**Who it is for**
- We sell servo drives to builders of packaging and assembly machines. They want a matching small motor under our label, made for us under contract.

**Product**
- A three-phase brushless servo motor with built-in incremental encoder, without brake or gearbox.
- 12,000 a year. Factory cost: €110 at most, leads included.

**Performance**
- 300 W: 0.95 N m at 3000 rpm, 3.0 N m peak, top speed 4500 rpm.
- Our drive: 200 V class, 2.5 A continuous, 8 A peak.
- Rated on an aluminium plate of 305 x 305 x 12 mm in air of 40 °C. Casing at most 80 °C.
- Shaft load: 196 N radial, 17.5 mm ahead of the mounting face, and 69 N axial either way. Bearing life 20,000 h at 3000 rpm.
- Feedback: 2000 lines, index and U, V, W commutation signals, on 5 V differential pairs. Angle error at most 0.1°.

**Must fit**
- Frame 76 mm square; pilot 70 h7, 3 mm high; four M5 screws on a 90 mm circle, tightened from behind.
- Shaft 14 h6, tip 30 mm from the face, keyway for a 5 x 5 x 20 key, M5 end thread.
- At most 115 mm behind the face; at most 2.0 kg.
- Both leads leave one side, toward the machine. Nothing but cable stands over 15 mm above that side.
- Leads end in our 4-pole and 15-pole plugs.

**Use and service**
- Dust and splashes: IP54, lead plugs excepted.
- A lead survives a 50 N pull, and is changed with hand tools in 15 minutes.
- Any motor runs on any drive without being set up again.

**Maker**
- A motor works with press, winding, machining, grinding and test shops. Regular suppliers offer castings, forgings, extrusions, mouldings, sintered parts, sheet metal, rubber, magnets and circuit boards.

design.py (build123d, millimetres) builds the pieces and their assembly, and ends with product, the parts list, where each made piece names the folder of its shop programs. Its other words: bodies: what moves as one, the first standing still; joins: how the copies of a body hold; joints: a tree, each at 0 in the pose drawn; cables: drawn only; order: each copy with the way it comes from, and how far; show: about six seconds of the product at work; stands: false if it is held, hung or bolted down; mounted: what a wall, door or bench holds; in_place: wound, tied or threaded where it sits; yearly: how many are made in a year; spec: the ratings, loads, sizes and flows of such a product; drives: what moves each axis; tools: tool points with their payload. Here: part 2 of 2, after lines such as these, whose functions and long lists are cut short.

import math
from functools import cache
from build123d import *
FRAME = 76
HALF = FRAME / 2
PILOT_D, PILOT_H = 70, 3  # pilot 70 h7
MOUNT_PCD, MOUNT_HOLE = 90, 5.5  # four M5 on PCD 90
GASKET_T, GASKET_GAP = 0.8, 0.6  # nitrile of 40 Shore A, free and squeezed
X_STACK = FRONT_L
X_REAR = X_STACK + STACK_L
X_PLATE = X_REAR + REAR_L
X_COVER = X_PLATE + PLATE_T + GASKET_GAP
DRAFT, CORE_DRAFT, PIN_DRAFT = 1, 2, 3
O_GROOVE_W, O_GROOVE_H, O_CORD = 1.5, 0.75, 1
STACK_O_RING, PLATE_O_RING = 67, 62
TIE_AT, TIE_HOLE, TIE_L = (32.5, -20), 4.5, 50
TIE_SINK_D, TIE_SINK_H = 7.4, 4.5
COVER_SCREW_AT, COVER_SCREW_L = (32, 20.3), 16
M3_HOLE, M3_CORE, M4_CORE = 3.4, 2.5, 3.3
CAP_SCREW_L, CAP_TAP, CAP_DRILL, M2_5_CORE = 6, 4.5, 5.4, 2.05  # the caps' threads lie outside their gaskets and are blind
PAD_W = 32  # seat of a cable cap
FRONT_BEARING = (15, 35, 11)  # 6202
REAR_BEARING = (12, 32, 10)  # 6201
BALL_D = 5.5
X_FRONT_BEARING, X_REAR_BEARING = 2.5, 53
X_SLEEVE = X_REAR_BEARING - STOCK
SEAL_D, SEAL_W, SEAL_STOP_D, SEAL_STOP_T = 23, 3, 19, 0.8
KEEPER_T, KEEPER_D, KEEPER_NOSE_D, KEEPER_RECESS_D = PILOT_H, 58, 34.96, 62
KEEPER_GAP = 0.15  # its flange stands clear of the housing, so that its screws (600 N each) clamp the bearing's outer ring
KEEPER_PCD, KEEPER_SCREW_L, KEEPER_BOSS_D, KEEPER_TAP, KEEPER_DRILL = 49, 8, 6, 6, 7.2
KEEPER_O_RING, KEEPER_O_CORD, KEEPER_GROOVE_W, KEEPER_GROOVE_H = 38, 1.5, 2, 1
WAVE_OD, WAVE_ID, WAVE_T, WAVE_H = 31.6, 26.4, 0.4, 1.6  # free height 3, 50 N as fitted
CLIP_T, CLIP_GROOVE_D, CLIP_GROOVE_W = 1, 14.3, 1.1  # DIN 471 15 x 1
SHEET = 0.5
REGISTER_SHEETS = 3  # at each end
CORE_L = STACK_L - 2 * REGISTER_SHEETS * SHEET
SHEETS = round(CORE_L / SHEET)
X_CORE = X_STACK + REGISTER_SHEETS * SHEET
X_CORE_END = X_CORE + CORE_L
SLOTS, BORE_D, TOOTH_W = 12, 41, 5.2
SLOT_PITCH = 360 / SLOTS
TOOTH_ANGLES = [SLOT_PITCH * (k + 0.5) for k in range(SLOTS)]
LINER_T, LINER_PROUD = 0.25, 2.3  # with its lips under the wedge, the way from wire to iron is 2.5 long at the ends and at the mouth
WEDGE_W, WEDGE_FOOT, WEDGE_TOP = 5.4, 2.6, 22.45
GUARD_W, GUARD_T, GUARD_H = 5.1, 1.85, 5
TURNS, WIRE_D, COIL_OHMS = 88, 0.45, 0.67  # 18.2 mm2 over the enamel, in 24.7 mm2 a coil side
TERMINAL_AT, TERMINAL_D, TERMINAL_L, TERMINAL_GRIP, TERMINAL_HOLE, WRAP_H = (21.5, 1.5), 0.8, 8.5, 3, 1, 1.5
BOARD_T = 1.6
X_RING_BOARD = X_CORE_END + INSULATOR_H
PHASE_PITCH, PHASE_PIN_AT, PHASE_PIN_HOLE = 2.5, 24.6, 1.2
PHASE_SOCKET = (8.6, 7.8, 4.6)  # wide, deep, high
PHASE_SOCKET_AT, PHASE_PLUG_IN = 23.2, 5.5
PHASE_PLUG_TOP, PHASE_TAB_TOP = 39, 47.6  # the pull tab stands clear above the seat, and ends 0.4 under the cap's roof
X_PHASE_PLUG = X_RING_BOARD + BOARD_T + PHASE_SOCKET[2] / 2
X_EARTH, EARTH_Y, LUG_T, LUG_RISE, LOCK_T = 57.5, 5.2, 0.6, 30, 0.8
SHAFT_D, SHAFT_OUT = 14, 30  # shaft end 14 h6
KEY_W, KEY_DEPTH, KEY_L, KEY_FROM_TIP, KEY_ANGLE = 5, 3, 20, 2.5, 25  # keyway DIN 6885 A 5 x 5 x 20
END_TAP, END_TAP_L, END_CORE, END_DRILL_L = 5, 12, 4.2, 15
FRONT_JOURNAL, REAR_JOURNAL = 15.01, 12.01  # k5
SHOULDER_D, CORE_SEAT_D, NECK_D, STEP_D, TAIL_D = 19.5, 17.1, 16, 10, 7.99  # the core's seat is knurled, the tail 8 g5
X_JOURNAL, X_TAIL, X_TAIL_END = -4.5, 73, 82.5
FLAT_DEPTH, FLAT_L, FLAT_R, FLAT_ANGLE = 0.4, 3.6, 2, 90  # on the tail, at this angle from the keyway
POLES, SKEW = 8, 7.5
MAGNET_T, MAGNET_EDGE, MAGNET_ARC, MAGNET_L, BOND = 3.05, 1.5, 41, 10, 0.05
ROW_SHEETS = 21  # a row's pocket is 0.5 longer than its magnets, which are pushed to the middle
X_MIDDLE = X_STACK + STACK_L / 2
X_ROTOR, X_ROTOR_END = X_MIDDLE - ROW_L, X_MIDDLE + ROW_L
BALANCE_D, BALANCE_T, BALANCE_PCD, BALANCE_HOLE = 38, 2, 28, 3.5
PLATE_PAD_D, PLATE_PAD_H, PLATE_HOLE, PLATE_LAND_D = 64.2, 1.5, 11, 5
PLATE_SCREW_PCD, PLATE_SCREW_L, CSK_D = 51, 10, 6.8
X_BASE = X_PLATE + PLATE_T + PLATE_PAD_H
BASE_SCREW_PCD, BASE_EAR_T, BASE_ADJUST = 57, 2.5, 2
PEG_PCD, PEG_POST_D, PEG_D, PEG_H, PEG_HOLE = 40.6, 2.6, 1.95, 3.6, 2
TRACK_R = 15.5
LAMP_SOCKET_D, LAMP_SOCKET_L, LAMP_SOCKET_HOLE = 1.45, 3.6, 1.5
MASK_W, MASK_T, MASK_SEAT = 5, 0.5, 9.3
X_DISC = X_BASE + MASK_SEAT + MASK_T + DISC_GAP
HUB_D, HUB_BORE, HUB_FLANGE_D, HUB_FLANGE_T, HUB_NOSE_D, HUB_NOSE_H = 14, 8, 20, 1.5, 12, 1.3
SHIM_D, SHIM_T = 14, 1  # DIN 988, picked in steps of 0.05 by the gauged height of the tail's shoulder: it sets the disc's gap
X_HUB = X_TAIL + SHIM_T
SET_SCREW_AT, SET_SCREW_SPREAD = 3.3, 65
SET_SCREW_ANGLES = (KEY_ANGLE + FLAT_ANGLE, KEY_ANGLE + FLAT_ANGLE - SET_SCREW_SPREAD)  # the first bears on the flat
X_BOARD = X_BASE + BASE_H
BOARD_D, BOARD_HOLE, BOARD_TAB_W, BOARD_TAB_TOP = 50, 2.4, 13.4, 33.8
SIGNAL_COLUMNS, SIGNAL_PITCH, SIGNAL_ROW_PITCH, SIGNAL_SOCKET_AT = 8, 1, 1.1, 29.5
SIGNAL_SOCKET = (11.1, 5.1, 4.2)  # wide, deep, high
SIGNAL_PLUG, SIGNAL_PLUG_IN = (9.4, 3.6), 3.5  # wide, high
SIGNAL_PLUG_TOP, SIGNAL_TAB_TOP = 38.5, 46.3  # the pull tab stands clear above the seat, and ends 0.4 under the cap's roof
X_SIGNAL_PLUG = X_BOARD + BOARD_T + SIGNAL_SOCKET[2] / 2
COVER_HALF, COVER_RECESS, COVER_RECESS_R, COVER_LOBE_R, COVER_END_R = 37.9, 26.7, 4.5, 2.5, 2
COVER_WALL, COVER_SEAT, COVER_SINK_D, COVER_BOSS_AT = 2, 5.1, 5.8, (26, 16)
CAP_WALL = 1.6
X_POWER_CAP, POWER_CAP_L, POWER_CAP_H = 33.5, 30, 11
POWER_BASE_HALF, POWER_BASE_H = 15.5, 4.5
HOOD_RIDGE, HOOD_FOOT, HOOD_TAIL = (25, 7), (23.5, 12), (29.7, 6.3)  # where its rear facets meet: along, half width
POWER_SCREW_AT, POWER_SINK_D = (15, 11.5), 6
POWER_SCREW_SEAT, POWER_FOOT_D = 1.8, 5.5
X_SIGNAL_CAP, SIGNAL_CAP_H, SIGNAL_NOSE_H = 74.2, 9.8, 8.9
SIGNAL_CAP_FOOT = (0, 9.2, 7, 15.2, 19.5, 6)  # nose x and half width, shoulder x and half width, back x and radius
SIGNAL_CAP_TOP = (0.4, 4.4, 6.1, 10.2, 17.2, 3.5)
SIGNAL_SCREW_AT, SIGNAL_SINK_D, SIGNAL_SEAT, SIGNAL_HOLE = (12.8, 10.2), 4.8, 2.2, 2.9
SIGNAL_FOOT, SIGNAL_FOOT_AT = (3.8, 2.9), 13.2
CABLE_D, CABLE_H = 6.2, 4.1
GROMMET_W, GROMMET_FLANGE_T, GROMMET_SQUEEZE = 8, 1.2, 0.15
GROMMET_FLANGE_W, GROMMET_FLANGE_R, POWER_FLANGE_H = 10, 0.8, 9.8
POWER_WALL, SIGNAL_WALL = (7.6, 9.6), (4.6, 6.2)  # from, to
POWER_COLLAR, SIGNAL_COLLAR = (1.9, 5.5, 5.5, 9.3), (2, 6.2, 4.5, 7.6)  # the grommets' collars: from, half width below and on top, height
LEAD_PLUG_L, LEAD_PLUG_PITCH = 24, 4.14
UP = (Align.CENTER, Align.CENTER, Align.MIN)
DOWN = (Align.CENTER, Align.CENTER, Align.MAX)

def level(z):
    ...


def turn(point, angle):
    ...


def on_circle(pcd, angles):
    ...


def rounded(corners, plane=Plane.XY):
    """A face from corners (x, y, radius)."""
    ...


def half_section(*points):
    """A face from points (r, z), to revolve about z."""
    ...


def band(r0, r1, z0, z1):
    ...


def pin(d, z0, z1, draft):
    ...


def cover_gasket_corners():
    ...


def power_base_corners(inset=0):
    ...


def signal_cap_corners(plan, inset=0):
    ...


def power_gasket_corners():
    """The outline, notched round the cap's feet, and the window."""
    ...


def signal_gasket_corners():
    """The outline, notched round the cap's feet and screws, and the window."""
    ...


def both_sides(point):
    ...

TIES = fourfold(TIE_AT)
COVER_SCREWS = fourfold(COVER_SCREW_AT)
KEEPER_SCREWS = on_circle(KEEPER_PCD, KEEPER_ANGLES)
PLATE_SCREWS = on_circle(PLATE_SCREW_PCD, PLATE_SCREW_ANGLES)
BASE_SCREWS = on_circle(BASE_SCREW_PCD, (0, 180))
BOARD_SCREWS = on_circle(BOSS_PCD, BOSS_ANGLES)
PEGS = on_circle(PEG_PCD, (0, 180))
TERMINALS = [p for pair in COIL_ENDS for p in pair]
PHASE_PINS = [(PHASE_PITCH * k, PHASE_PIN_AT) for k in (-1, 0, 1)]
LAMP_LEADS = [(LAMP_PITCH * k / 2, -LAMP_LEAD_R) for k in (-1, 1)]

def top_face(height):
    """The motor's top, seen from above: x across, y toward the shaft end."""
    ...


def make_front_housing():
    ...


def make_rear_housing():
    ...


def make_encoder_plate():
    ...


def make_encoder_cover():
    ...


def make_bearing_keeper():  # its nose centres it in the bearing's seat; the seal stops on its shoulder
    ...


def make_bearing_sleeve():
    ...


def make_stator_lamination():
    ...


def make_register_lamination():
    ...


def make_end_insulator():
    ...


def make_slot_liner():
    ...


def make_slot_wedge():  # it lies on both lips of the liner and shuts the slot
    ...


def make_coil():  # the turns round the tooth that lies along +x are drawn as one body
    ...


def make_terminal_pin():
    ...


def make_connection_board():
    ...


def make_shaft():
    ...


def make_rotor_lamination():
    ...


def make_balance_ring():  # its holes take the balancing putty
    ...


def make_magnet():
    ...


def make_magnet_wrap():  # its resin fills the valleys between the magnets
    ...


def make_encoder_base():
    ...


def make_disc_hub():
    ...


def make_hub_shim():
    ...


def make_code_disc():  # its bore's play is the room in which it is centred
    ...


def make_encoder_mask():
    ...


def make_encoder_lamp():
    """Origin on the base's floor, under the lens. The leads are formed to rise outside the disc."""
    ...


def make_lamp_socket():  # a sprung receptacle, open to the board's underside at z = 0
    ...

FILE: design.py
def make_encoder_board():  # its tab brings the socket up under the cover's window
    with BuildPart() as board:
        with BuildSketch() as outline:
            Circle(BOARD_D / 2)
            Rectangle(BOARD_TAB_W, BOARD_TAB_TOP, align=(Align.CENTER, Align.MIN))
            fillet(outline.vertices().filter_by(lambda v: v.Y > 1), 1)
        extrude(amount=BOARD_T)
        with Locations(BOARD_SCREWS):
            Hole(BOARD_HOLE / 2)
        with Locations(PEGS):
            Hole(PEG_HOLE / 2)
        with Locations(LAMP_LEADS):
            Hole(LAMP_SOCKET_HOLE / 2)
    return board.part


# ======== Caps, gaskets and grommet: x along the motor, z up
def arch(width, x):
    """The outline of a grommet's seat, across the cable at x."""
    with BuildSketch(Plane.YZ.offset(x)) as face:
        with Locations((0, CABLE_H)):
            Circle(width / 2)
            Rectangle(width, CABLE_H, align=(Align.CENTER, Align.MAX))
        Rectangle(2 * width, width, align=(Align.CENTER, Align.MAX), mode=Mode.SUBTRACT)
    return face.sketch


def facet(a, b, c, inset):
    """The plane through three points, facing upward and moved inward by inset."""
    normal = (Vector(b) - Vector(a)).cross(Vector(c) - Vector(a))
    return Plane(a, z_dir=normal * math.copysign(1, normal.Z)).offset(-inset)


def cross_wall(start, end):
    with BuildPart() as wall:
        with BuildSketch():
            with Locations(((start + end) / 2, 0)):
                Rectangle(end - start, 2 * PAD_W)
        extrude(amount=POWER_CAP_H, taper=-0.5)
    return wall.part


def power_cap_body(inset):
    """A faceted hood on a flat base."""
    ridge, foot, tail = (*HOOD_RIDGE, POWER_CAP_H), (*HOOD_FOOT, POWER_BASE_H), (*HOOD_TAIL, POWER_BASE_H)
    with BuildPart() as body:
        extrude(rounded(power_base_corners(inset)), amount=POWER_CAP_H - inset, taper=DRAFT)
        split(bisect_by=facet(ridge, tail, (tail[0], 0, tail[2]), inset), keep=Keep.BOTTOM)
        for side in (-1, 1):
            for points in ((ridge, foot, (0, *foot[1:])), (ridge, foot, tail)):
                split(bisect_by=facet(*[(x, side * y, z) for x, y, z in points], inset), keep=Keep.BOTTOM)
        extrude(rounded(power_base_corners(inset)), amount=POWER_BASE_H - inset, taper=DRAFT)
    return body.part


def power_cap_room():
    with BuildPart() as core:
        add(power_cap_body(CAP_WALL))
        with Locations(both_sides(POWER_SCREW_AT)):
            add(pin(POWER_SINK_D + 2 * CAP_WALL, 0, POWER_CAP_H, -DRAFT), mode=Mode.SUBTRACT)
        add(cross_wall(*POWER_WALL), mode=Mode.SUBTRACT)
        extrude(arch(GROMMET_W - 2 * GROMMET_SQUEEZE, 0), amount=POWER_WALL[1] + 0.5)
    return core.part


def make_power_cap():
    with BuildPart() as cap:
        add(power_cap_body(0))
        add(power_cap_room(), mode=Mode.SUBTRACT)
        with Locations(both_sides(POWER_SCREW_AT)):
            add(pin(POWER_FOOT_D, 0, -GASKET_GAP, 0))  # the foot limits the gasket's squeeze
            add(pin(POWER_SINK_D, POWER_SCREW_SEAT, POWER_CAP_H, -DRAFT), mode=Mode.SUBTRACT)
            Hole(M3_HOLE / 2)
    return cap.part


def signal_cap_body(inset):
    with BuildPart() as body:
        loft([rounded(signal_cap_corners(SIGNAL_CAP_FOOT, inset)), rounded(signal_cap_corners(SIGNAL_CAP_TOP, inset), level(SIGNAL_CAP_H))], ruled=True)
        nose = facet((0, 0, SIGNAL_NOSE_H), (0, 1, SIGNAL_NOSE_H), (SIGNAL_CAP_TOP[2], 0, SIGNAL_CAP_H), 0.8 * inset)
        split(bisect_by=nose, keep=Keep.BOTTOM)
        if inset:
            split(bisect_by=level(SIGNAL_CAP_H - inset), keep=Keep.BOTTOM)
    return body.part


def signal_cap_room():
    x, y = SIGNAL_SCREW_AT
    boss = SIGNAL_SINK_D + 2.6
    with BuildPart() as core:
        add(signal_cap_body(CAP_WALL))
        with BuildSketch():
            with Locations(both_sides((x + 5, y + 5))):
                RectangleRounded(boss + 10, boss + 10, 2)
        extrude(amount=SIGNAL_CAP_H, taper=-DRAFT, mode=Mode.SUBTRACT)
        add(cross_wall(*SIGNAL_WALL), mode=Mode.SUBTRACT)
        extrude(arch(GROMMET_W - 2 * GROMMET_SQUEEZE, 0), amount=SIGNAL_WALL[1] + 0.5)
    return core.part


def make_encoder_cap():
    with BuildPart() as cap:
        add(signal_cap_body(0))
        add(signal_cap_room(), mode=Mode.SUBTRACT)
        with Locations(both_sides(SIGNAL_SCREW_AT)):
            add(pin(SIGNAL_SINK_D, SIGNAL_SEAT, SIGNAL_CAP_H, -DRAFT), mode=Mode.SUBTRACT)
            Hole(SIGNAL_HOLE / 2)
        with BuildSketch():  # the feet limit the gasket's squeeze
            with Locations(both_sides((SIGNAL_SCREW_AT[0], SIGNAL_FOOT_AT))):
                RectangleRounded(*SIGNAL_FOOT, 0.5)
        extrude(amount=-GASKET_GAP)
    return cap.part


def grommet_body(high, collar, wall):
    """Moulded onto the lead's polyurethane jacket. Its square collar lies between the cap's front wall and cross wall, and takes pull, push and twist."""
    half, (start, foot, top, tall) = GROMMET_FLANGE_W / 2, collar
    with BuildPart() as grommet:
        extrude(arch(GROMMET_W, 0), amount=wall[1])
        flange = [(-half, 0, 0), (half, 0, 0), (half, high, GROMMET_FLANGE_R), (-half, high, GROMMET_FLANGE_R)]
        extrude(rounded(flange, Plane.YZ), amount=-GROMMET_FLANGE_T)
        block = [(-foot, 0, 0), (foot, 0, 0), (foot, CABLE_H, 0), (top, tall, 0.5), (-top, tall, 0.5), (-foot, CABLE_H, 0)]
        extrude(rounded(block, Plane.YZ.offset(start)), amount=wall[0] - 0.1 - start)
        with Locations(Location((0, 0, CABLE_H), (0, 90, 0))):
            Hole(CABLE_D / 2)
    return grommet.part


def make_power_grommet():
    return grommet_body(POWER_FLANGE_H, POWER_COLLAR, POWER_WALL)


def make_encoder_grommet():
    return grommet_body(CABLE_H, SIGNAL_COLLAR, SIGNAL_WALL)  # its flange is low


def make_power_gasket():
    outline, window = power_gasket_corners()
    with BuildPart() as gasket:
        extrude(rounded(outline), amount=GASKET_T)
        extrude(rounded(window), amount=GASKET_T, mode=Mode.SUBTRACT)
    return gasket.part


def make_encoder_gasket():
    outline, window = signal_gasket_corners()
    with BuildPart() as gasket:
        extrude(rounded(outline), amount=GASKET_T)
        extrude(rounded(window), amount=GASKET_T, mode=Mode.SUBTRACT)
    return gasket.part


def make_cover_gasket():
    with BuildPart() as gasket:
        extrude(rounded(cover_gasket_corners()), amount=GASKET_T)
        Hole(PLATE_PAD_D / 2 + 0.2)
        with Locations(COVER_SCREWS):
            Hole(PLATE_LAND_D / 2 + 0.05)
    return gasket.part


# ======== Bought parts
def bearing_inner(bore, outside, width):
    with BuildPart() as ring:
        revolve(band(bore / 2, bore / 2 + 3.2, 0, width), Axis.Z)
        chamfer(ring.edges().filter_by(GeomType.CIRCLE).filter_by(lambda e: e.radius < bore / 2 + 0.1), 0.4)
        with Locations((0, 0, width / 2)):
            Torus((bore + outside) / 4, BALL_D / 2 + 0.02, mode=Mode.SUBTRACT)
    return ring.part


def bearing_outer(bore, outside, width):
    """With both seals and the row of balls, which is drawn as one ring"""
    with BuildPart() as ring:
        revolve(band(outside / 2 - 3, outside / 2, 0, width), Axis.Z)
        chamfer(ring.edges().filter_by(GeomType.CIRCLE).filter_by(lambda e: e.radius > outside / 2 - 0.1), 0.5)
        for z in (0.3, width - 1.3):
            revolve(band(bore / 2 + 3.25, outside / 2 - 3, z, z + 1), Axis.Z)
        with Locations((0, 0, width / 2)):
            Torus((bore + outside) / 4, BALL_D / 2)
    return ring.part


def make_front_bearing_inner():
    return bearing_inner(*FRONT_BEARING)


def make_front_bearing_outer():
    return bearing_outer(*FRONT_BEARING)


def make_rear_bearing_inner():
    return bearing_inner(*REAR_BEARING)


def make_rear_bearing_outer():
    return bearing_outer(*REAR_BEARING)


def make_shaft_seal():
    r, outer = FRONT_JOURNAL / 2, SEAL_D / 2
    with BuildPart() as seal:
        revolve(half_section((r + 1, 0), (outer, 0), (outer, SEAL_W - 0.3), (outer - 0.3, SEAL_W), (outer - 1.1, SEAL_W), (outer - 1.1, 1), (r + 1.5, 1),
                             (r + 0.6, SEAL_W - 0.4), (r, SEAL_W - 0.7), (r, SEAL_W - 1.1)), Axis.Z)
    return seal.part


def make_circlip():
    inner, lug, back, gap, eye = CLIP_GROOVE_D / 2, 3.6, 2.2, 3.3, 1.7
    with BuildPart() as clip:
        with BuildSketch():
            with Locations((0, 0.2 * back)):
                Circle(inner + 0.8 * back)
            with Locations((0, -0.6 * inner)):
                Rectangle(gap + 4 * eye, inner + lug, align=(Align.CENTER, Align.MAX))
            Circle(inner + lug, mode=Mode.INTERSECT)
            Circle(inner, mode=Mode.SUBTRACT)
            Rectangle(gap, inner + 2 * lug, align=(Align.CENTER, Align.MAX), mode=Mode.SUBTRACT)
            with Locations(on_circle(2 * (inner + lug - eye), (248, 292))):
                Circle(eye / 2, mode=Mode.SUBTRACT)
        extrude(amount=CLIP_T)
    return clip.part


def make_wave_washer():
    rise = (WAVE_H - WAVE_T) / 2
    edges = [Edge.make_spline([turn((d / 2, 0, rise + rise * math.cos(math.radians(3 * a))), a) for a in range(0, 360, 10)], periodic=True) for d in (WAVE_ID, WAVE_OD)]
    with BuildPart() as washer:
        extrude(Face.make_surface_from_curves(*edges), amount=WAVE_T, dir=(0, 0, 1))
    return washer.part


def o_ring(bore, cord=O_CORD):
    with BuildPart() as ring:
        Torus((bore + cord) / 2, cord / 2)
    return ring.part


def make_stack_o_ring():
    return o_ring(STACK_O_RING)


def make_plate_o_ring():
    return o_ring(PLATE_O_RING)


def make_keeper_o_ring():
    return o_ring(KEEPER_O_RING, KEEPER_O_CORD)


def screw(d, length, head, key=0, key_depth=0, cross=0):
    """head: its outline (r, z), from the shank to the crown."""
    top = head[-1][1]
    with BuildPart() as part:
        revolve(half_section((0, -length), (0.38 * d, -length), (d / 2, 0.12 * d - length), *head, (0, top)), Axis.Z)
        with BuildSketch(level(top)):
            if key:
                RegularPolygon(key / 2, 6, major_radius=False)
            else:
                Rectangle(cross, cross / 4)
                Rectangle(cross / 4, cross)
        extrude(amount=-key_depth, mode=Mode.SUBTRACT)
    return part.part


def cap_screw(d, length, head_d, key):  # ISO 4762
    return screw(d, length, [(d / 2, 0), (head_d / 2, 0), (head_d / 2, 0.9 * d), (head_d / 2 - 0.1 * d, d)], key, 0.55 * d)


def pan_screw(d, length, head_d, head_h):  # ISO 7045, ISO 7049
    crown = [(head_d / 2, 0.45 * head_h), (0.43 * head_d, 0.78 * head_h), (0.29 * head_d, head_h)]
    return screw(d, length, [(d / 2, 0), (head_d / 2, 0), *crown], key_depth=0.55 * head_h, cross=0.5 * head_d)


def sunk_screw(length):  # ISO 10642, M3
    return screw(3, length, [(1.5, -1.86), (3.36, 0)], 2, 1.3)


def make_tie_screw():
    return cap_screw(4, TIE_L, 7, 3)


def make_keeper_screw():
    return sunk_screw(KEEPER_SCREW_L)


def make_cover_screw():
    return cap_screw(3, COVER_SCREW_L, 5.5, 2.5)


def make_encoder_cap_screw():
    return cap_screw(2.5, CAP_SCREW_L, 4.5, 2)


def make_power_cap_screw():  # ISO 7380
    return screw(3, CAP_SCREW_L, [(1.5, 0), (2.85, 0), (2.85, 0.25), (2.5, 0.8), (1.9, 1.35), (1.25, 1.65)], 2, 1)


def make_plate_screw():
    return sunk_screw(PLATE_SCREW_L)


def make_set_screw():  # ISO 4026
    return screw(3, 3, [(1.5, 0)], 1.5, 1.2)


def make_base_screw():
    return pan_screw(3, 8, 5.6, 2.4)


def make_earth_screw():
    return pan_screw(3, 6, 5.6, 2.4)


def make_board_screw():
    return pan_screw(2.2, 6.5, 4.2, 1.8)


def make_base_washer():  # ISO 7089
    with BuildPart() as washer:
        revolve(band(1.6, 3.5, 0, 0.5), Axis.Z)
    return washer.part


def make_earth_washer():  # DIN 127 B, pressed flat
    with BuildPart() as washer:
        revolve(band(3.1 / 2, 6.2 / 2, 0, LOCK_T), Axis.Z)
        Box(6.2, 0.5, LOCK_T, align=(Align.MIN, Align.CENTER, Align.MIN), mode=Mode.SUBTRACT)
    return washer.part


def lug_barrel():
    """The barrel's axis: it starts at the end of the tongue and rises toward the cable."""
    return Plane((-3.7, 0, 1.3), x_dir=(0, 1, 0), z_dir=(-math.cos(math.radians(LUG_RISE)), 0, math.sin(math.radians(LUG_RISE))))


def make_earth_lug():
    with BuildPart() as lug:
        with BuildSketch():
            Circle(2.6)
            Rectangle(4.4, 2.2, align=(Align.MAX, Align.CENTER))
            Circle(1.6, mode=Mode.SUBTRACT)
        extrude(amount=LUG_T)
        with BuildSketch(lug_barrel().offset(0.2)):
            Circle(1.25)
            Circle(0.8, mode=Mode.SUBTRACT)
        extrude(amount=3.6)
    return lug.part


def plug_key(wide, high, mouth, deep, play=0):
    """The rib on one side of a plug's nose, by which it goes in one way only."""
    with BuildPart() as key:
        with Locations((wide / 2, mouth - deep / 2, high / 2 + 0.4)):
            Box(0.7 + play, deep, 0.8 + play)
    return key.part


def pull_tab(wide, thick, back, root, top):
    """It stands behind the wires. Finger and thumb push the plug home and pull it by its ribs, and the cap's roof keeps it from backing out."""
    with BuildPart() as tab:
        with Locations((0, (root + top) / 2, back)):
            Box(wide, top - root, thick, align=DOWN)
        with Locations([(0, top - 0.4 - 1.6 * k, back) for k in range(3)]):
            Box(wide, 0.8, 0.3, align=UP)
    return tab.part


def make_phase_socket():
    """On the board's face at z = 0, about the motor's axis; its mouth looks up the motor's +y."""
    wide, deep, high = PHASE_SOCKET
    mouth = PHASE_SOCKET_AT + deep
    with BuildPart() as socket:
        with Locations((0, PHASE_SOCKET_AT + deep / 2)):
            Box(wide, deep, high, align=UP)
        with Locations((0, mouth - PHASE_PLUG_IN / 2, high / 2)):
            Box(wide - 1.4, PHASE_PLUG_IN, high - 1.4, mode=Mode.SUBTRACT)
        add(plug_key(wide - 1.4, high, mouth, PHASE_PLUG_IN, 0.1), mode=Mode.SUBTRACT)
        with Locations([(x, y, high / 2) for x, y in PHASE_PINS]):
            Box(0.9, mouth - PHASE_PIN_AT - 1, 0.4, align=(Align.CENTER, Align.MIN, Align.CENTER))
            Box(0.9, 0.6, high / 2 + BOARD_T + 0.3, align=DOWN)
    return socket.part


def make_phase_plug():
    wide, deep, high = PHASE_SOCKET
    mouth = PHASE_SOCKET_AT + deep
    with BuildPart() as plug:
        with Locations((0, mouth - PHASE_PLUG_IN / 2, high / 2)):
            Box(wide - 1.36, PHASE_PLUG_IN, high - 1.4)  # its friction ribs are 0.04 tight
        chamfer(plug.edges().group_by(Axis.Y)[0], 0.7)
        add(plug_key(wide - 1.4, high, mouth, PHASE_PLUG_IN - 1))
        with BuildSketch(top_face(mouth)):
            with Locations((0, -high / 2)):
                RectangleRounded(wide, high - 0.4, 1)
        extrude(amount=PHASE_PLUG_TOP - mouth)
        add(pull_tab(wide - 2.2, 1.1, high - 0.2, PHASE_PLUG_TOP, PHASE_TAB_TOP))
        with Locations([(x, mouth - PHASE_PLUG_IN / 2, high / 2) for x, y in PHASE_PINS]):
            Box(0.9, PHASE_PLUG_IN, 0.4, mode=Mode.SUBTRACT)
        with Locations([(x, PHASE_PLUG_TOP, high / 2) for x, y in PHASE_PINS]):
            Box(1.8, 4, 1.8, mode=Mode.SUBTRACT)
    return plug.part


def make_signal_socket():
    wide, deep, high = SIGNAL_SOCKET
    mouth = SIGNAL_SOCKET_AT + deep / 2
    with BuildPart() as socket:
        with Locations((0, SIGNAL_SOCKET_AT)):
            Box(wide, deep, high, align=UP)
            with GridLocations(SIGNAL_PITCH, 0, SIGNAL_COLUMNS, 1):  # solder tails of both rows
                Box(0.3, deep + 1.4, 0.2, align=UP)
        with Locations((0, mouth - SIGNAL_PLUG_IN / 2, high / 2)):
            Box(SIGNAL_PLUG[0] - 0.24, SIGNAL_PLUG_IN, high - 1.2, mode=Mode.SUBTRACT)
        add(plug_key(SIGNAL_PLUG[0] - 0.24, high, mouth, SIGNAL_PLUG_IN, 0.1), mode=Mode.SUBTRACT)
    return socket.part


def make_signal_plug():
    (wide, thick), high = SIGNAL_PLUG, SIGNAL_SOCKET[2]
    mouth = SIGNAL_SOCKET_AT + SIGNAL_SOCKET[1] / 2
    with BuildPart() as plug:
        with Locations((0, mouth - SIGNAL_PLUG_IN / 2, high / 2)):
            Box(wide - 0.2, SIGNAL_PLUG_IN, high - 1.2)  # its friction ribs are 0.04 tight
        chamfer(plug.edges().group_by(Axis.Y)[0], 0.8)
        add(plug_key(wide - 0.24, high, mouth, SIGNAL_PLUG_IN - 1))
        with BuildSketch(top_face(mouth)):
            with Locations((0, -high / 2)):
                RectangleRounded(wide, thick, 1)
        extrude(amount=SIGNAL_PLUG_TOP - mouth)
        add(pull_tab(wide - 2.2, 0.75, (high + thick) / 2, SIGNAL_PLUG_TOP, SIGNAL_TAB_TOP))
        with BuildSketch(top_face(SIGNAL_PLUG_TOP)):
            with Locations((0, -high / 2)):
                with GridLocations(SIGNAL_PITCH, SIGNAL_ROW_PITCH, SIGNAL_COLUMNS, 2):
                    Rectangle(0.85, 0.9)
        extrude(amount=-1.5, mode=Mode.SUBTRACT)
    return plug.part


def lead_plug(across, high):
    """A latching plug that lies on z = 0, with its wire entry at x = 0."""
    wide, tall = across * LEAD_PLUG_PITCH + 1.4, high * LEAD_PLUG_PITCH + 1.4
    middle = Plane((LEAD_PLUG_L / 2, 0, tall / 2), x_dir=(0, 1, 0), z_dir=(1, 0, 0))
    with BuildPart() as plug:
        with BuildSketch(middle):
            RectangleRounded(wide, tall, 0.8)
        extrude(amount=-LEAD_PLUG_L / 2)
        with BuildSketch(middle):
            with GridLocations(LEAD_PLUG_PITCH, LEAD_PLUG_PITCH, across, high):
                RectangleRounded(3.6, 3.6, 0.8)
                Circle(1.1, mode=Mode.SUBTRACT)
        extrude(amount=LEAD_PLUG_L / 2)
        with BuildSketch(Plane.XZ):
            Polygon(*[(x, tall + z) for x, z in ((6, 0), (9, 0), (9, 1.2), (18, 1.2), (18, 0.3), (21, 1.6), (21, 2.3), (2, 2.3), (2, 1.4), (6, 1.2))], align=None)
        extrude(amount=1.8, both=True)
    return plug.part


def make_power_lead_plug():
    return lead_plug(2, 2)


def make_encoder_lead_plug():
    return lead_plug(5, 3)


# ======== Places
MOTOR = Location(Plane((0, 0, HALF), x_dir=(0, 1, 0), z_dir=(1, 0, 0)))
FLIP = Rot(180, 0, 0)


def radial(angle, r, z):
    """At radius r, with z pointing away from the axis."""
    return Location(Plane(turn((r, 0, z), angle), x_dir=(0, 0, 1), z_dir=turn((1, 0, 0), angle)))


def station(x, angle=0, at=(0, 0)):
    """x behind the mounting face, turned about the shaft."""
    return MOTOR * Pos(*at, x) * Rot(0, 0, angle)


POWER_SEAT = Pos(X_POWER_CAP, 0, FRAME + GASKET_GAP)
SIGNAL_SEAT_AT = Pos(X_SIGNAL_CAP, 0, HALF + COVER_HALF + GASKET_GAP)
SQUEEZED = Pos(0, 0, -(GASKET_GAP + GASKET_T) / 2)

EARTH = Location((X_EARTH, EARTH_Y, FRAME), (0, 0, 90))
POWER_LEAD_END, SIGNAL_LEAD_END = (190, 30), (165, 30)
REGISTERS = [x + k * SHEET for x in (X_STACK, X_CORE_END) for k in range(REGISTER_SHEETS)]
ROWS = [(X_ROTOR, 0), (X_MIDDLE, SKEW)]
MAGNETS = [(x, skew + k * 360 / POLES) for x, skew in ((X_MIDDLE - MAGNET_L, 0), (X_MIDDLE, SKEW)) for k in range(POLES)]

if __name__ == "__main__":
    stator_sheet, register_sheet, rotor_sheet = make_stator_lamination(), make_register_lamination(), make_rotor_lamination()
    insulator, liner, coil, magnet, balance_ring = make_end_insulator(), make_slot_liner(), make_coil(), make_magnet(), make_balance_ring()
    wedge, terminal, stack_o_ring = make_slot_wedge(), make_terminal_pin(), make_stack_o_ring()
    assembly = Compound(children=[
        station(0) * make_front_housing(),  # Front housing-1
        station(X_REAR) * make_rear_housing(),  # Rear housing-1
        station(X_PLATE) * make_encoder_plate(),  # Encoder plate-1
        station(X_COVER) * make_encoder_cover(),  # Encoder cover-1
        *[station(X_CORE + k * SHEET) * stator_sheet for k in range(SHEETS)],  # Stator lamination
        *[station(x) * register_sheet for x in REGISTERS],  # Register lamination
        station(X_CORE) * FLIP * insulator,  # End insulator-1
        station(X_CORE_END) * insulator,  # End insulator-2
        *[station(X_CORE + CORE_L / 2, k * SLOT_PITCH) * liner for k in range(SLOTS)],  # Slot liner
        *[station(X_CORE + CORE_L / 2, angle) * coil for angle in TOOTH_ANGLES],  # Coil
        *[station(X_CORE + CORE_L / 2, k * SLOT_PITCH) * wedge for k in range(SLOTS)],  # Slot wedge
        *[station(X_CORE_END + GUARD_H - TERMINAL_GRIP, at=p) * terminal for p in TERMINALS],  # Terminal pin
        station(X_RING_BOARD) * make_connection_board(),  # Connection board-1
        station(X_RING_BOARD + BOARD_T) * make_phase_socket(),  # Phase socket-1
        station(X_RING_BOARD + BOARD_T) * make_phase_plug(),  # Phase plug-1
        station(0, KEY_ANGLE) * make_shaft(),  # Shaft-1
        *[station(x + k * SHEET, skew) * rotor_sheet for x, skew in ROWS for k in range(ROW_SHEETS)],  # Rotor lamination
        *[station(x) * balance_ring for x in (X_ROTOR - BALANCE_T, X_ROTOR_END)],  # Balance ring
        *[station(x, angle) * magnet for x, angle in MAGNETS],  # Magnet
        station(X_MIDDLE) * make_magnet_wrap(),  # Magnet wrap-1
        station(X_FRONT_BEARING) * make_front_bearing_inner(),  # Front bearing inner-1
        station(X_FRONT_BEARING) * make_front_bearing_outer(),  # Front bearing outer-1
        station(X_REAR_BEARING) * make_rear_bearing_inner(),  # Rear bearing inner-1
        station(X_REAR_BEARING) * make_rear_bearing_outer(),  # Rear bearing outer-1
        station(X_FRONT_BEARING - CLIP_T) * make_circlip(),  # Circlip-1
        station(0) * make_bearing_keeper(),  # Bearing keeper-1
        station((KEEPER_GAP + KEEPER_GROOVE_H) / 2) * make_keeper_o_ring(),  # Keeper O-ring-1
        *[station(-KEEPER_T, at=p) * FLIP * make_keeper_screw() for p in KEEPER_SCREWS],  # Keeper screw
        station(X_SLEEVE) * make_bearing_sleeve(),  # Bearing sleeve-1
        station(X_REAR_BEARING + REAR_BEARING[2]) * make_wave_washer(),  # Wave washer-1
        station(-PILOT_H) * make_shaft_seal(),  # Shaft seal-1
        *[station(x) * stack_o_ring for x in (X_STACK - O_GROOVE_H / 2, X_REAR + O_GROOVE_H / 2)],  # Stack O-ring
        station(X_PLATE + O_GROOVE_H / 2) * make_plate_o_ring(),  # Plate O-ring-1
        *[station(X_PLATE - TIE_SINK_H, at=p) * make_tie_screw() for p in TIES],  # Tie screw
        *[station(X_BASE, at=p) * make_plate_screw() for p in PLATE_SCREWS],  # Plate screw
        station(X_BASE) * make_encoder_base(),  # Encoder base-1
        station(X_BASE, at=(0, -TRACK_R)) * make_encoder_lamp(),  # Encoder lamp-1
        station(X_BASE + MASK_SEAT, at=(0, -TRACK_R)) * make_encoder_mask(),  # Encoder mask-1
        *[station(X_BASE + BASE_EAR_T, at=p) * make_base_washer() for p in BASE_SCREWS],  # Base washer
        *[station(X_BASE + BASE_EAR_T + 0.5, at=p) * make_base_screw() for p in BASE_SCREWS],  # Base screw
        station(X_TAIL) * make_hub_shim(),  # Hub shim-1
        station(X_HUB) * make_disc_hub(),  # Disc hub-1
        station(X_DISC) * make_code_disc(),  # Code disc-1
        *[MOTOR * radial(a, TAIL_D / 2 - flat + 3, X_HUB + SET_SCREW_AT) * make_set_screw() for a, flat in zip(SET_SCREW_ANGLES, (FLAT_DEPTH, 0))],  # Set screw
        station(X_BOARD) * make_encoder_board(),  # Encoder board-1
        *[station(X_BOARD, at=p) * make_lamp_socket() for p in LAMP_LEADS],  # Lamp socket
        *[station(X_BOARD + BOARD_T, at=p) * make_board_screw() for p in BOARD_SCREWS],  # Board screw
        station(X_BOARD + BOARD_T) * make_signal_socket(),  # Signal socket-1
        station(X_BOARD + BOARD_T) * make_signal_plug(),  # Signal plug-1
        station(X_COVER) * SQUEEZED * make_cover_gasket(),  # Cover gasket-1
        *[station(X_COVER + COVER_SEAT, at=p) * make_cover_screw() for p in COVER_SCREWS],  # Cover screw
        POWER_SEAT * SQUEEZED * make_power_gasket(),  # Power gasket-1
        POWER_SEAT * make_power_cap(),  # Power cap-1
        *[POWER_SEAT * Pos(*p, POWER_SCREW_SEAT) * make_power_cap_screw() for p in both_sides(POWER_SCREW_AT)],  # Power cap screw
        SIGNAL_SEAT_AT * SQUEEZED * make_encoder_gasket(),  # Encoder gasket-1
        SIGNAL_SEAT_AT * make_encoder_cap(),  # Encoder cap-1
        *[SIGNAL_SEAT_AT * Pos(*p, SIGNAL_SEAT) * make_encoder_cap_screw() for p in both_sides(SIGNAL_SCREW_AT)],  # Encoder cap screw
        POWER_SEAT * make_power_grommet(),  # Power grommet-1
        SIGNAL_SEAT_AT * make_encoder_grommet(),  # Encoder grommet-1
        EARTH * make_earth_lug(),  # Earth lug-1
        EARTH * Pos(0, 0, LUG_T) * make_earth_washer(),  # Earth washer-1
        EARTH * Pos(0, 0, LUG_T + LOCK_T) * make_earth_screw(),  # Earth screw-1
        Location((*POWER_LEAD_END, 0), (0, 0, 90)) * make_power_lead_plug(),  # Power lead plug-1
        Location((*SIGNAL_LEAD_END, 0), (0, 0, 90)) * make_encoder_lead_plug(),  # Encoder lead plug-1
    ])


# ======== Leads
AHEAD, BACK, ABOVE, DOWNWARD, ASIDE = [-1, 0, 0], [1, 0, 0], [0, 0, 1], [0, 0, -1], [0, 1, 0]
POWER_CORE_D, SIGNAL_CORE_D = 1.5, 0.8
X_POWER_CORES, X_SIGNAL_CORES = X_POWER_CAP + POWER_WALL[1], X_SIGNAL_CAP + SIGNAL_WALL[1]  # where the jackets end
POWER_Z = FRAME + GASKET_GAP + CABLE_H
SIGNAL_Z = HALF + COVER_HALF + GASKET_GAP + CABLE_H


def lead(d, colour, *way):
    return {"d": d, "finish": colour, "through": [["frame", list(point), list(heading)] for point, heading in way]}


def phase_core(colour, y, side, high):
    top, bend = HALF + PHASE_PLUG_TOP, 3 * POWER_CORE_D + 0.2
    return lead(POWER_CORE_D, colour, ((X_POWER_CORES, side, POWER_Z + high), BACK), ((X_PHASE_PLUG - bend, (side + y) / 2, top + bend), (1, (y - side) / 5, 0)),
                ((X_PHASE_PLUG, y, top), DOWNWARD), ((X_PHASE_PLUG, y, top - 1.5), DOWNWARD))


def earth_core():
    """The longest core, in a bow round the plug: it is the last to be strained."""
    barrel = Plane(EARTH * lug_barrel().location)
    mouth, inside = barrel.origin + barrel.z_dir * 3.8, barrel.origin + barrel.z_dir
    return lead(POWER_CORE_D, "green plastic", ((X_POWER_CORES, -1.7, POWER_Z - 1), BACK), ((X_EARTH - 5, -6.4, POWER_Z), BACK), (mouth, -barrel.z_dir), (inside, -barrel.z_dir))


def signal_core(k, colour):
    """The upper two layers of the bundle go to the plug's rear row, the lower two to its front row."""
    column, row = divmod(k, 2)
    across, layer = (column // 2 - 1.5) * 1.1 * SIGNAL_CORE_D, (2 * row + column % 2 - 1.5) * 1.1 * SIGNAL_CORE_D
    x, y, top = X_SIGNAL_PLUG + (row - 0.5) * SIGNAL_ROW_PITCH, (column - (SIGNAL_COLUMNS - 1) / 2) * SIGNAL_PITCH, HALF + SIGNAL_PLUG_TOP
    return lead(SIGNAL_CORE_D, colour, ((X_SIGNAL_CORES, across, SIGNAL_Z + layer), BACK), ((x - CABLE_H - layer, (across + y) / 2, SIGNAL_Z + layer), (1, (y - across) / 4, 0)),
                ((x, y, top), DOWNWARD), ((x, y, top - 1), DOWNWARD))


# From pin 1 to pin 15: the pairs A, B and Z, 5 V, ground, the pairs U, V and W, and the shield
SIGNAL_COLOURS = ["blue", "brown", "green", "purple", "white", "yellow", "red", "black", "orange", "pink", "light blue", "dark green", "dark red", "dark grey", "grey"]


# ======== Product
def made(folder, material, finish, **more):
    return {"folder": folder, "material": material, "finish": finish, **more}


def bought(name, material, finish, grams, **more):
    return {"bought": name, "material": material, "finish": finish, "grams": grams, **more}


def copies(name, count):
    return [f"{name}-{k + 1}" for k in range(count)]


def put(names, way, travel=60):
    return {"put": [names] if isinstance(names, str) else names, "from": list(way), "travel": travel}


def outward(angle):
    return [0, *turn((1, 0), angle)]


BLACK = "#141416 paint"
STATOR_SHEETS, ROTOR_SHEETS, REGISTER = copies("Stator lamination", SHEETS), copies("Rotor lamination", 2 * ROW_SHEETS), copies("Register lamination", 2 * REGISTER_SHEETS)
STACK = REGISTER[:REGISTER_SHEETS] + STATOR_SHEETS + REGISTER[REGISTER_SHEETS:]
COILS, LINERS, POLE_MAGNETS = copies("Coil", SLOTS), copies("Slot liner", SLOTS), copies("Magnet", 2 * POLES)
WEDGES, PINS, LAMP_SOCKETS = copies("Slot wedge", SLOTS), copies("Terminal pin", 2 * SLOTS), copies("Lamp socket", 2)
ROTOR_STACK = ["Balance ring-1", *ROTOR_SHEETS, "Balance ring-2"]
RATED_NM, PEAK_NM, TOP_RPM = 0.95, 3.0, 4500  # 300 W at 3000 rpm, on an aluminium plate of 305 x 305 x 12 in air of 40 C
PEAK_AMPS = 7.2  # 2.1 at rated torque
RADIAL_N, AXIAL_N = 196, 69  # rated loads on the shaft end
X_LOAD = -SHAFT_OUT + KEY_FROM_TIP + KEY_L / 2

product = {
    "name": "Brushless servo motor with encoder, 76 mm frame, 300 W",
    "yearly": 12000,
    "pieces": {
        "Front housing": made("front_housing", "aluminium A380", BLACK),
        "Rear housing": made("rear_housing", "aluminium A380", BLACK),
        "Encoder plate": made("encoder_plate", "aluminium A380", BLACK),
        "Encoder cover": made("encoder_cover", "aluminium A380", BLACK),
        "Stator lamination": made("stator_lamination", "electrical steel M400-50A", BLACK),
        "Register lamination": made("register_lamination", "electrical steel M400-50A", BLACK),
        "End insulator": made("end_insulator", "PBT-GF30 V0", "#e6dcb8 plastic"),
        "Slot liner": made("slot_liner", "PET", "white plastic"),
        "Slot wedge": bought(f"glass-polyester slot wedge, class F, {WEDGE_W} x 0.8, cut to {CORE_L + 2 * LINER_PROUD:g}", "glass fibre", "#d9c98a plastic", 0.17),
        "Coil": bought(f"enamelled copper winding wire {WIRE_D} mm, grade 2, class 180, {TURNS} turns, {COIL_OHMS} ohm", "copper", "copper", 8.8),
        "Terminal pin": bought(f"barbed coil terminal pin {TERMINAL_D} x {TERMINAL_L}, tinned", "brass", "tin", 0.04),
        "Connection board": made("connection_board", "FR4", "green plastic"),
        "Phase socket": bought("keyed right-angle board socket, 3 poles, 2.5 mm, 250 V 8 A", "PA6", "black plastic", 0.5),
        "Phase plug": bought("keyed friction-lock crimp plug with pull tab, 3 poles, 2.5 mm, 250 V 8 A", "PA6", "white plastic", 0.7),
        "Shaft": made("shaft", "steel C45", "bright steel", threads=[{"male": False, "d": END_TAP, "pitch": 0.8, "from": [0, 0, -SHAFT_OUT], "to": [0, 0, END_TAP_L - SHAFT_OUT]}]),
        "Rotor lamination": made("rotor_lamination", "electrical steel M400-50A", "steel"),
        "Balance ring": made("balance_ring", "brass C260", "brass"),
        "Magnet": bought("NdFeB arc magnet N45SH for 150 C, 12.8 x 10 x 3, nickel plated", "NdFeB", "nickel", 2.4),
        "Magnet wrap": bought("glass-fibre banding tape in epoxy, 0.25 thick", "glass fibre", "#d9c98a plastic", 3),
        "Front bearing inner": {"bought": "BEARING 6202"},
        "Front bearing outer": {"bought": "BEARING 6202"},
        "Rear bearing inner": {"bought": "BEARING 6201"},
        "Rear bearing outer": {"bought": "BEARING 6201"},
        "Circlip": bought("shaft circlip DIN 471 15 x 1, groove 14.3 x 1.1", "spring steel", "blackened spring steel", 0.7),
        "Bearing keeper": made("bearing_keeper", "aluminium 6061-T6", "aluminium"),
        "Keeper O-ring": {"bought": f"ORING {KEEPER_O_RING}x{KEEPER_O_CORD}"},
        "Keeper screw": {"bought": f"ISO10642 M3x{KEEPER_SCREW_L}", "finish": "blackened steel"},
        "Bearing sleeve": made("bearing_sleeve", "steel C45", "bright steel"),
        "Wave washer": bought("wave spring washer for bearing 6201, 31.6 x 26.4 x 0.4, 50 N", "spring steel", "bright steel", 0.7, flexible=True),
        "Shaft seal": bought("rotary shaft seal 15 x 23 x 3, type G, nbr", "rubber", "black rubber", 1.3),
        "Stack O-ring": {"bought": f"ORING {STACK_O_RING}x{O_CORD}"},
        "Plate O-ring": {"bought": f"ORING {PLATE_O_RING}x{O_CORD}"},
        "Tie screw": {"bought": f"ISO4762 M4x{TIE_L}"},
        "Plate screw": {"bought": f"ISO10642 M3x{PLATE_SCREW_L}"},
        "Encoder base": made("encoder_base", "PBT-GF30", "#e8e0cc plastic"),
        "Encoder lamp": bought("infrared LED 3 mm with collimating lens, 850 nm, 20 mA, for 110 C", "PC", "clear", 0.2),
        "Lamp socket": bought("sprung pin receptacle for a 0.45 lead, for a 1.5 hole", "brass", "gold", 0.04),
        "Encoder mask": bought("chrome-on-glass encoder mask 5 x 5 x 0.5", "glass", "clear", 0.03),
        "Base washer": {"bought": "ISO7089 M3"},
        "Base screw": {"bought": "ISO7045 M3x8"},
        "Hub shim": bought(f"shim ring {HUB_BORE} x {SHIM_D} x {SHIM_T}, steel, DIN 988", "steel strip, cold rolled", "steel", 0.8),
        "Disc hub": made("disc_hub", "brass C360", "brass"),
        "Code disc": bought("chrome-on-glass code disc 36 x 12.1 x 1, 2000 lines, index and 8-pole commutation tracks", "glass", "clear", 2.3),
        "Set screw": {"bought": "ISO4026 M3x3"},
        "Encoder board": made("encoder_board", "FR4", "green plastic"),
        "Board screw": {"bought": "TAPPING 2.2x6.5"},
        "Signal socket": bought("keyed right-angle board socket, 2 x 8 poles, 1 mm, 1 A", "PA6", "#e8e0cc plastic", 0.5),
        "Signal plug": bought("keyed friction-lock crimp plug with pull tab, 2 x 8 poles, 1 mm, 1 A", "PA6", "white plastic", 0.4),
        "Cover gasket": made("cover_gasket", "rubber NBR", "black rubber"),
        "Cover screw": {"bought": f"ISO4762 M3x{COVER_SCREW_L}", "finish": "blackened steel"},
        "Power gasket": made("power_gasket", "rubber NBR", "black rubber"),
        "Power cap": made("power_cap", "PBT-GF30 V0", "#1c1d20 plastic"),
        "Power cap screw": {"bought": f"ISO7380 M3x{CAP_SCREW_L}", "finish": "blackened steel"},
        "Encoder gasket": made("encoder_gasket", "rubber NBR", "black rubber"),
        "Encoder cap": made("encoder_cap", "PBT-GF30 V0", "#1c1d20 plastic"),
        "Encoder cap screw": {"bought": f"ISO4762 M2.5x{CAP_SCREW_L}", "finish": "blackened steel"},
        "Power grommet": made("power_grommet", "TPU", "black rubber"),
        "Encoder grommet": made("encoder_grommet", "TPU", "black rubber"),
        "Earth lug": bought("bare ring terminal 0.5 mm2, M3", "copper", "tin", 0.2),
        "Earth washer": bought("spring lock washer M3, DIN 127 B, 3.1 x 6.2 x 0.8", "spring steel", "zinc steel", 0.1),
        "Earth screw": {"bought": "ISO7045 M3x6"},
        "Power lead plug": bought("keyed latching cable plug, 4 poles, 4.14 mm, 600 V 9 A", "PA6", "white plastic", 3),
        "Encoder lead plug": bought("keyed latching cable plug, 15 poles, 4.14 mm", "PA6", "white plastic", 9),
    },
    "bodies": {
        "frame": [],
        "rotor": ["Shaft-1", *ROTOR_STACK, *POLE_MAGNETS, "Magnet wrap-1", "Front bearing inner-1", "Rear bearing inner-1", "Circlip-1", "Hub shim-1", "Disc hub-1", "Code disc-1", *copies("Set screw", 2)],
    },
    # Every machine screw but the earth screw goes in with thread-locker; no joins are listed for it
    "joins": [
        *[[a, b, "weld"] for a, b in zip(STACK, STACK[1:])],  # four laser seams, along the ridges in the recesses
        ["End insulator-1", STATOR_SHEETS[0], "glue"],  # the impregnating varnish bonds insulators, liners, wedges and coils
        ["End insulator-2", STATOR_SHEETS[-1], "glue"],
        *[[name, "End insulator-2", "glue"] for name in LINERS + COILS],  # the varnish bonds each to its tooth and to both insulators
        *[[name, liner, "glue"] for name, liner in zip(WEDGES, LINERS)],
        *[[name, "End insulator-2", "press"] for name in PINS],
        *[[name, COILS[k // 2], "solder"] for k, name in enumerate(PINS)],
        *[[name, "Connection board-1", "solder"] for name in PINS],
        ["Phase socket-1", "Connection board-1", "solder"],
        ["Phase plug-1", "Phase socket-1", "press"],
        *[[name, "Shaft-1", "press"] for name in ROTOR_STACK],  # on the knurl
        *[[name, ROTOR_SHEETS[k // POLES * ROW_SHEETS + ROW_SHEETS // 2], "glue"] for k, name in enumerate(POLE_MAGNETS)],
        *[["Magnet wrap-1", name, "glue"] for name in POLE_MAGNETS + copies("Balance ring", 2)],  # it is wound wet and cures between the rings
        ["Front bearing inner-1", "Shaft-1", "press"],
        ["Rear bearing inner-1", "Shaft-1", "press"],
        ["Circlip-1", "Shaft-1", "snap"],
        ["Shaft seal-1", "Bearing keeper-1", "press"],
        ["Bearing sleeve-1", "Rear housing-1", "press"],
        ["Encoder lamp-1", "Encoder base-1", "glue"],
        ["Encoder mask-1", "Encoder base-1", "glue"],  # set under a camera to 0.01 and 0.1 degree from the base's pilot, then the glue is cured by UV
        ["Code disc-1", "Disc hub-1", "glue"],  # the hub is screwed on a mandrel like the tail; a camera centres the track to 0.005 and clocks the index, then UV cures the glue
        *[[name, "Encoder board-1", "solder"] for name in LAMP_SOCKETS],  # the lamp plugs into them: nothing is soldered on the motor
        ["Signal socket-1", "Encoder board-1", "solder"],
        ["Signal plug-1", "Signal socket-1", "press"],
    ],
    "joints": [{"name": "shaft", "type": "hinge", "on": "frame", "moves": "rotor", "at": [0, 0, HALF], "axis": [1, 0, 0]}],
    "drives": [{"joint": "shaft", "by": ["Stator lamination-1", "Magnet-1"], "rated": RATED_NM, "peak": PEAK_NM, "speed": TOP_RPM * 6, "brake": False}],
    "tools": [{"on": "Shaft-1", "at": [X_LOAD, 0, HALF], "payload_kg": 20}],
    # Supply, all from the servo drive in its cabinet, which has the fuses, guards the winding against overload and cuts the phases on an emergency stop:
    #   U, V, W: 200 V class, 2.1 A rated, 7.2 A peak; power lead, 0.5 mm2 cores > phase plug > connection board > terminal pins > 3 x 4 coils in series, in star
    #   earth: power lead, green core > earth lug, on its own screw in the rear housing
    #   5 V, 0.25 A: encoder lead > signal plug > encoder board (lamp, detector array, two CMOS line drivers; the chips are rated for 125 C)
    #   A, B, Z and commutation U, V, W: six RS-422 pairs and the shield, back through the encoder lead to the drive's feedback input
    # There is no brake and no fan: 50 W of hot copper loss and 13 W of iron and friction loss leave through casing and flange, 0.5 K/W on the rated plate.
    # In air of 40 C the casing then runs at 72 C, the encoder at 85 C and the class F winding at 122 C.
    "cables": [
        lead(CABLE_D, "black rubber", ((X_POWER_CORES, 0, POWER_Z), AHEAD), ((X_POWER_CAP - GROMMET_FLANGE_T, 0, POWER_Z), AHEAD), ((25, 2, 90), (0, 0.2, 1)), ((40, 10, 118), (1, 0.2, 0.8)),
             ((90, 14, 128), BACK), ((160, 8, 97), (0.8, -0.15, -1)), ((POWER_LEAD_END[0], -2, 36), DOWNWARD), ((*POWER_LEAD_END, 4.9), ASIDE)),
        lead(CABLE_D, "black rubber", ((X_SIGNAL_CORES, 0, SIGNAL_Z), AHEAD), ((X_SIGNAL_CAP - GROMMET_FLANGE_T, 0, SIGNAL_Z), AHEAD), ((67.5, 2, 89.5), (0, 0.2, 1)), ((83, 3, 105), BACK),
             ((104.5, 2, 96.5), (1, 0, -0.7)), ((121.5, 2, 81), (0.8, 0, -1)), ((SIGNAL_LEAD_END[0] - 6, 0, 34), (0.6, 0, -1)), ((*SIGNAL_LEAD_END, 7), ASIDE)),
        phase_core("red plastic", PHASE_PINS[0][0], -1.3, 1),
        phase_core("white plastic", PHASE_PINS[1][0], 0.3, 1.2),
        phase_core("black plastic", PHASE_PINS[2][0], 1.8, 0.6),
        earth_core(),
        *[signal_core(k, colour + " plastic") for k, colour in enumerate(SIGNAL_COLOURS)],
    ],
    "order": [
        {"group": "stack", "steps": [{"put": STACK[:1]}, *[put(name, BACK, 5) for name in STACK[1:]]]},
        {"group": "ring board", "steps": [{"put": ["Connection board-1"]}, put("Phase socket-1", BACK, 10)]},
        {"group": "rear insulator", "steps": [{"put": ["End insulator-2"]}, put(PINS, BACK, 10)]},
        {"group": "stator", "steps": [
            {"put": ["@stack"]}, put("End insulator-1", AHEAD, 15), put("@rear insulator", BACK, 15), put(LINERS, BACK, 40),
            {"put": COILS, "in_place": "wound"}, put(WEDGES, AHEAD, 40), put("@ring board", BACK, 15)]},
        {"group": "rotor", "steps": [
            {"put": ["Shaft-1"]}, *[put(name, BACK, 70) for name in ROTOR_STACK],
            *[put(name, outward(angle), 15) for name, (x, angle) in zip(POLE_MAGNETS, MAGNETS)],
            {"put": ["Magnet wrap-1"], "in_place": "wound"},
            put(["Rear bearing inner-1", "Rear bearing outer-1"], BACK, 35)]},
        {"group": "keeper", "steps": [{"put": ["Bearing keeper-1"]}, put("Shaft seal-1", AHEAD, 10)]},
        {"group": "base", "steps": [{"put": ["Encoder base-1"]}, put("Encoder lamp-1", AHEAD, 20), put("Encoder mask-1", BACK, 10)]},
        {"group": "disc", "steps": [{"put": ["Disc hub-1"]}, put("Code disc-1", BACK, 10)]},
        {"group": "encoder board", "steps": [{"put": ["Encoder board-1"]}, put("Signal socket-1", BACK, 10), put(LAMP_SOCKETS, AHEAD, 10)]},
        {"put": ["Front housing-1"]},
        put(["Front bearing inner-1", "Front bearing outer-1"], AHEAD, 25),
        put("@rotor", BACK, 55),  # a tube backs the inner ring while the shaft is pressed in
        put("Circlip-1", AHEAD, 35),
        put("Keeper O-ring-1", AHEAD, 35),
        put("@keeper", AHEAD, 35),
        put(copies("Keeper screw", 3), AHEAD, 45),
        put("Stack O-ring-1", BACK, 70),
        put("@stator", BACK, 75),
        # Once the sleeve is pressed in, its bore is ground true to the housing's spigot, washed and oiled
        {"group": "sleeved housing", "steps": [{"put": ["Rear housing-1"]}, put("Bearing sleeve-1", AHEAD, 30)]},
        {"group": "rear housing", "steps": [{"put": ["@sleeved housing"]}, put("Stack O-ring-2", AHEAD, 10)]},
        put("@rear housing", BACK, 50),
        put(copies("Tie screw", 4), BACK, 75),
        put("Wave washer-1", BACK, 25),
        {"group": "plate", "steps": [{"put": ["Encoder plate-1"]}, put("Plate O-ring-1", AHEAD, 10)]},
        put("@plate", BACK, 25),
        put(copies("Plate screw", 4), BACK, 25),
        put("@base", BACK, 20),
        put(copies("Base washer", 2), BACK, 20),
        put(copies("Base screw", 2), BACK, 25),
        put("Hub shim-1", BACK, 20),
        put("@disc", BACK, 15),
        *[put(f"Set screw-{k + 1}", outward(angle), 40) for k, angle in enumerate(SET_SCREW_ANGLES)],
        put("@encoder board", BACK, 15),
        put(copies("Board screw", 4), BACK, 15),
        put("Cover gasket-1", BACK, 25),
        put("Encoder cover-1", BACK, 30),
        put(copies("Cover screw", 4), BACK, 45),
        put(["Power gasket-1", "Encoder gasket-1"], ABOVE, 10),
        # Each lead comes finished and tested, with its grommet and plugs, and is plugged in from outside through its window; its parts go on singly here
        put(["Phase plug-1", "Signal plug-1"], ABOVE, 20),
        put("Earth lug-1", ABOVE, 10),
        put("Earth washer-1", ABOVE, 10),
        put("Earth screw-1", ABOVE, 15),
        put(["Power grommet-1", "Encoder grommet-1"], ABOVE, 15),
        put(["Power cap-1", "Encoder cap-1"], ABOVE, 15),
        put(copies("Power cap screw", 2) + copies("Encoder cap screw", 2), ABOVE, 20),
        put(["Power lead plug-1", "Encoder lead plug-1"], ASIDE, 15),
    ],
    "show": [{"move": {"shaft": 90}, "seconds": 1}, {"move": {"shaft": -180}, "seconds": 1.5}, {"move": {"shaft": 1080}, "seconds": 3.5}],
    "stands": False,
    "mounted": ["Front housing-1"],  # bolted to its machine by the flange
    "spec": {
        "grams": 1700,
        "volts": 200, "watts": 300,  # at the shaft
        "mates": [["Front housing-1", f"PCD {MOUNT_PCD}"]],
        "loads": [{"on": "Shaft-1", "newtons": RADIAL_N, "way": DOWNWARD, "at": [X_LOAD, 0, HALF]}, {"on": "Shaft-1", "newtons": AXIAL_N, "way": BACK, "at": [-SHAFT_OUT, 0, HALF]},
                  {"joint": "shaft", "newton_metres": PEAK_NM}],
    },
}
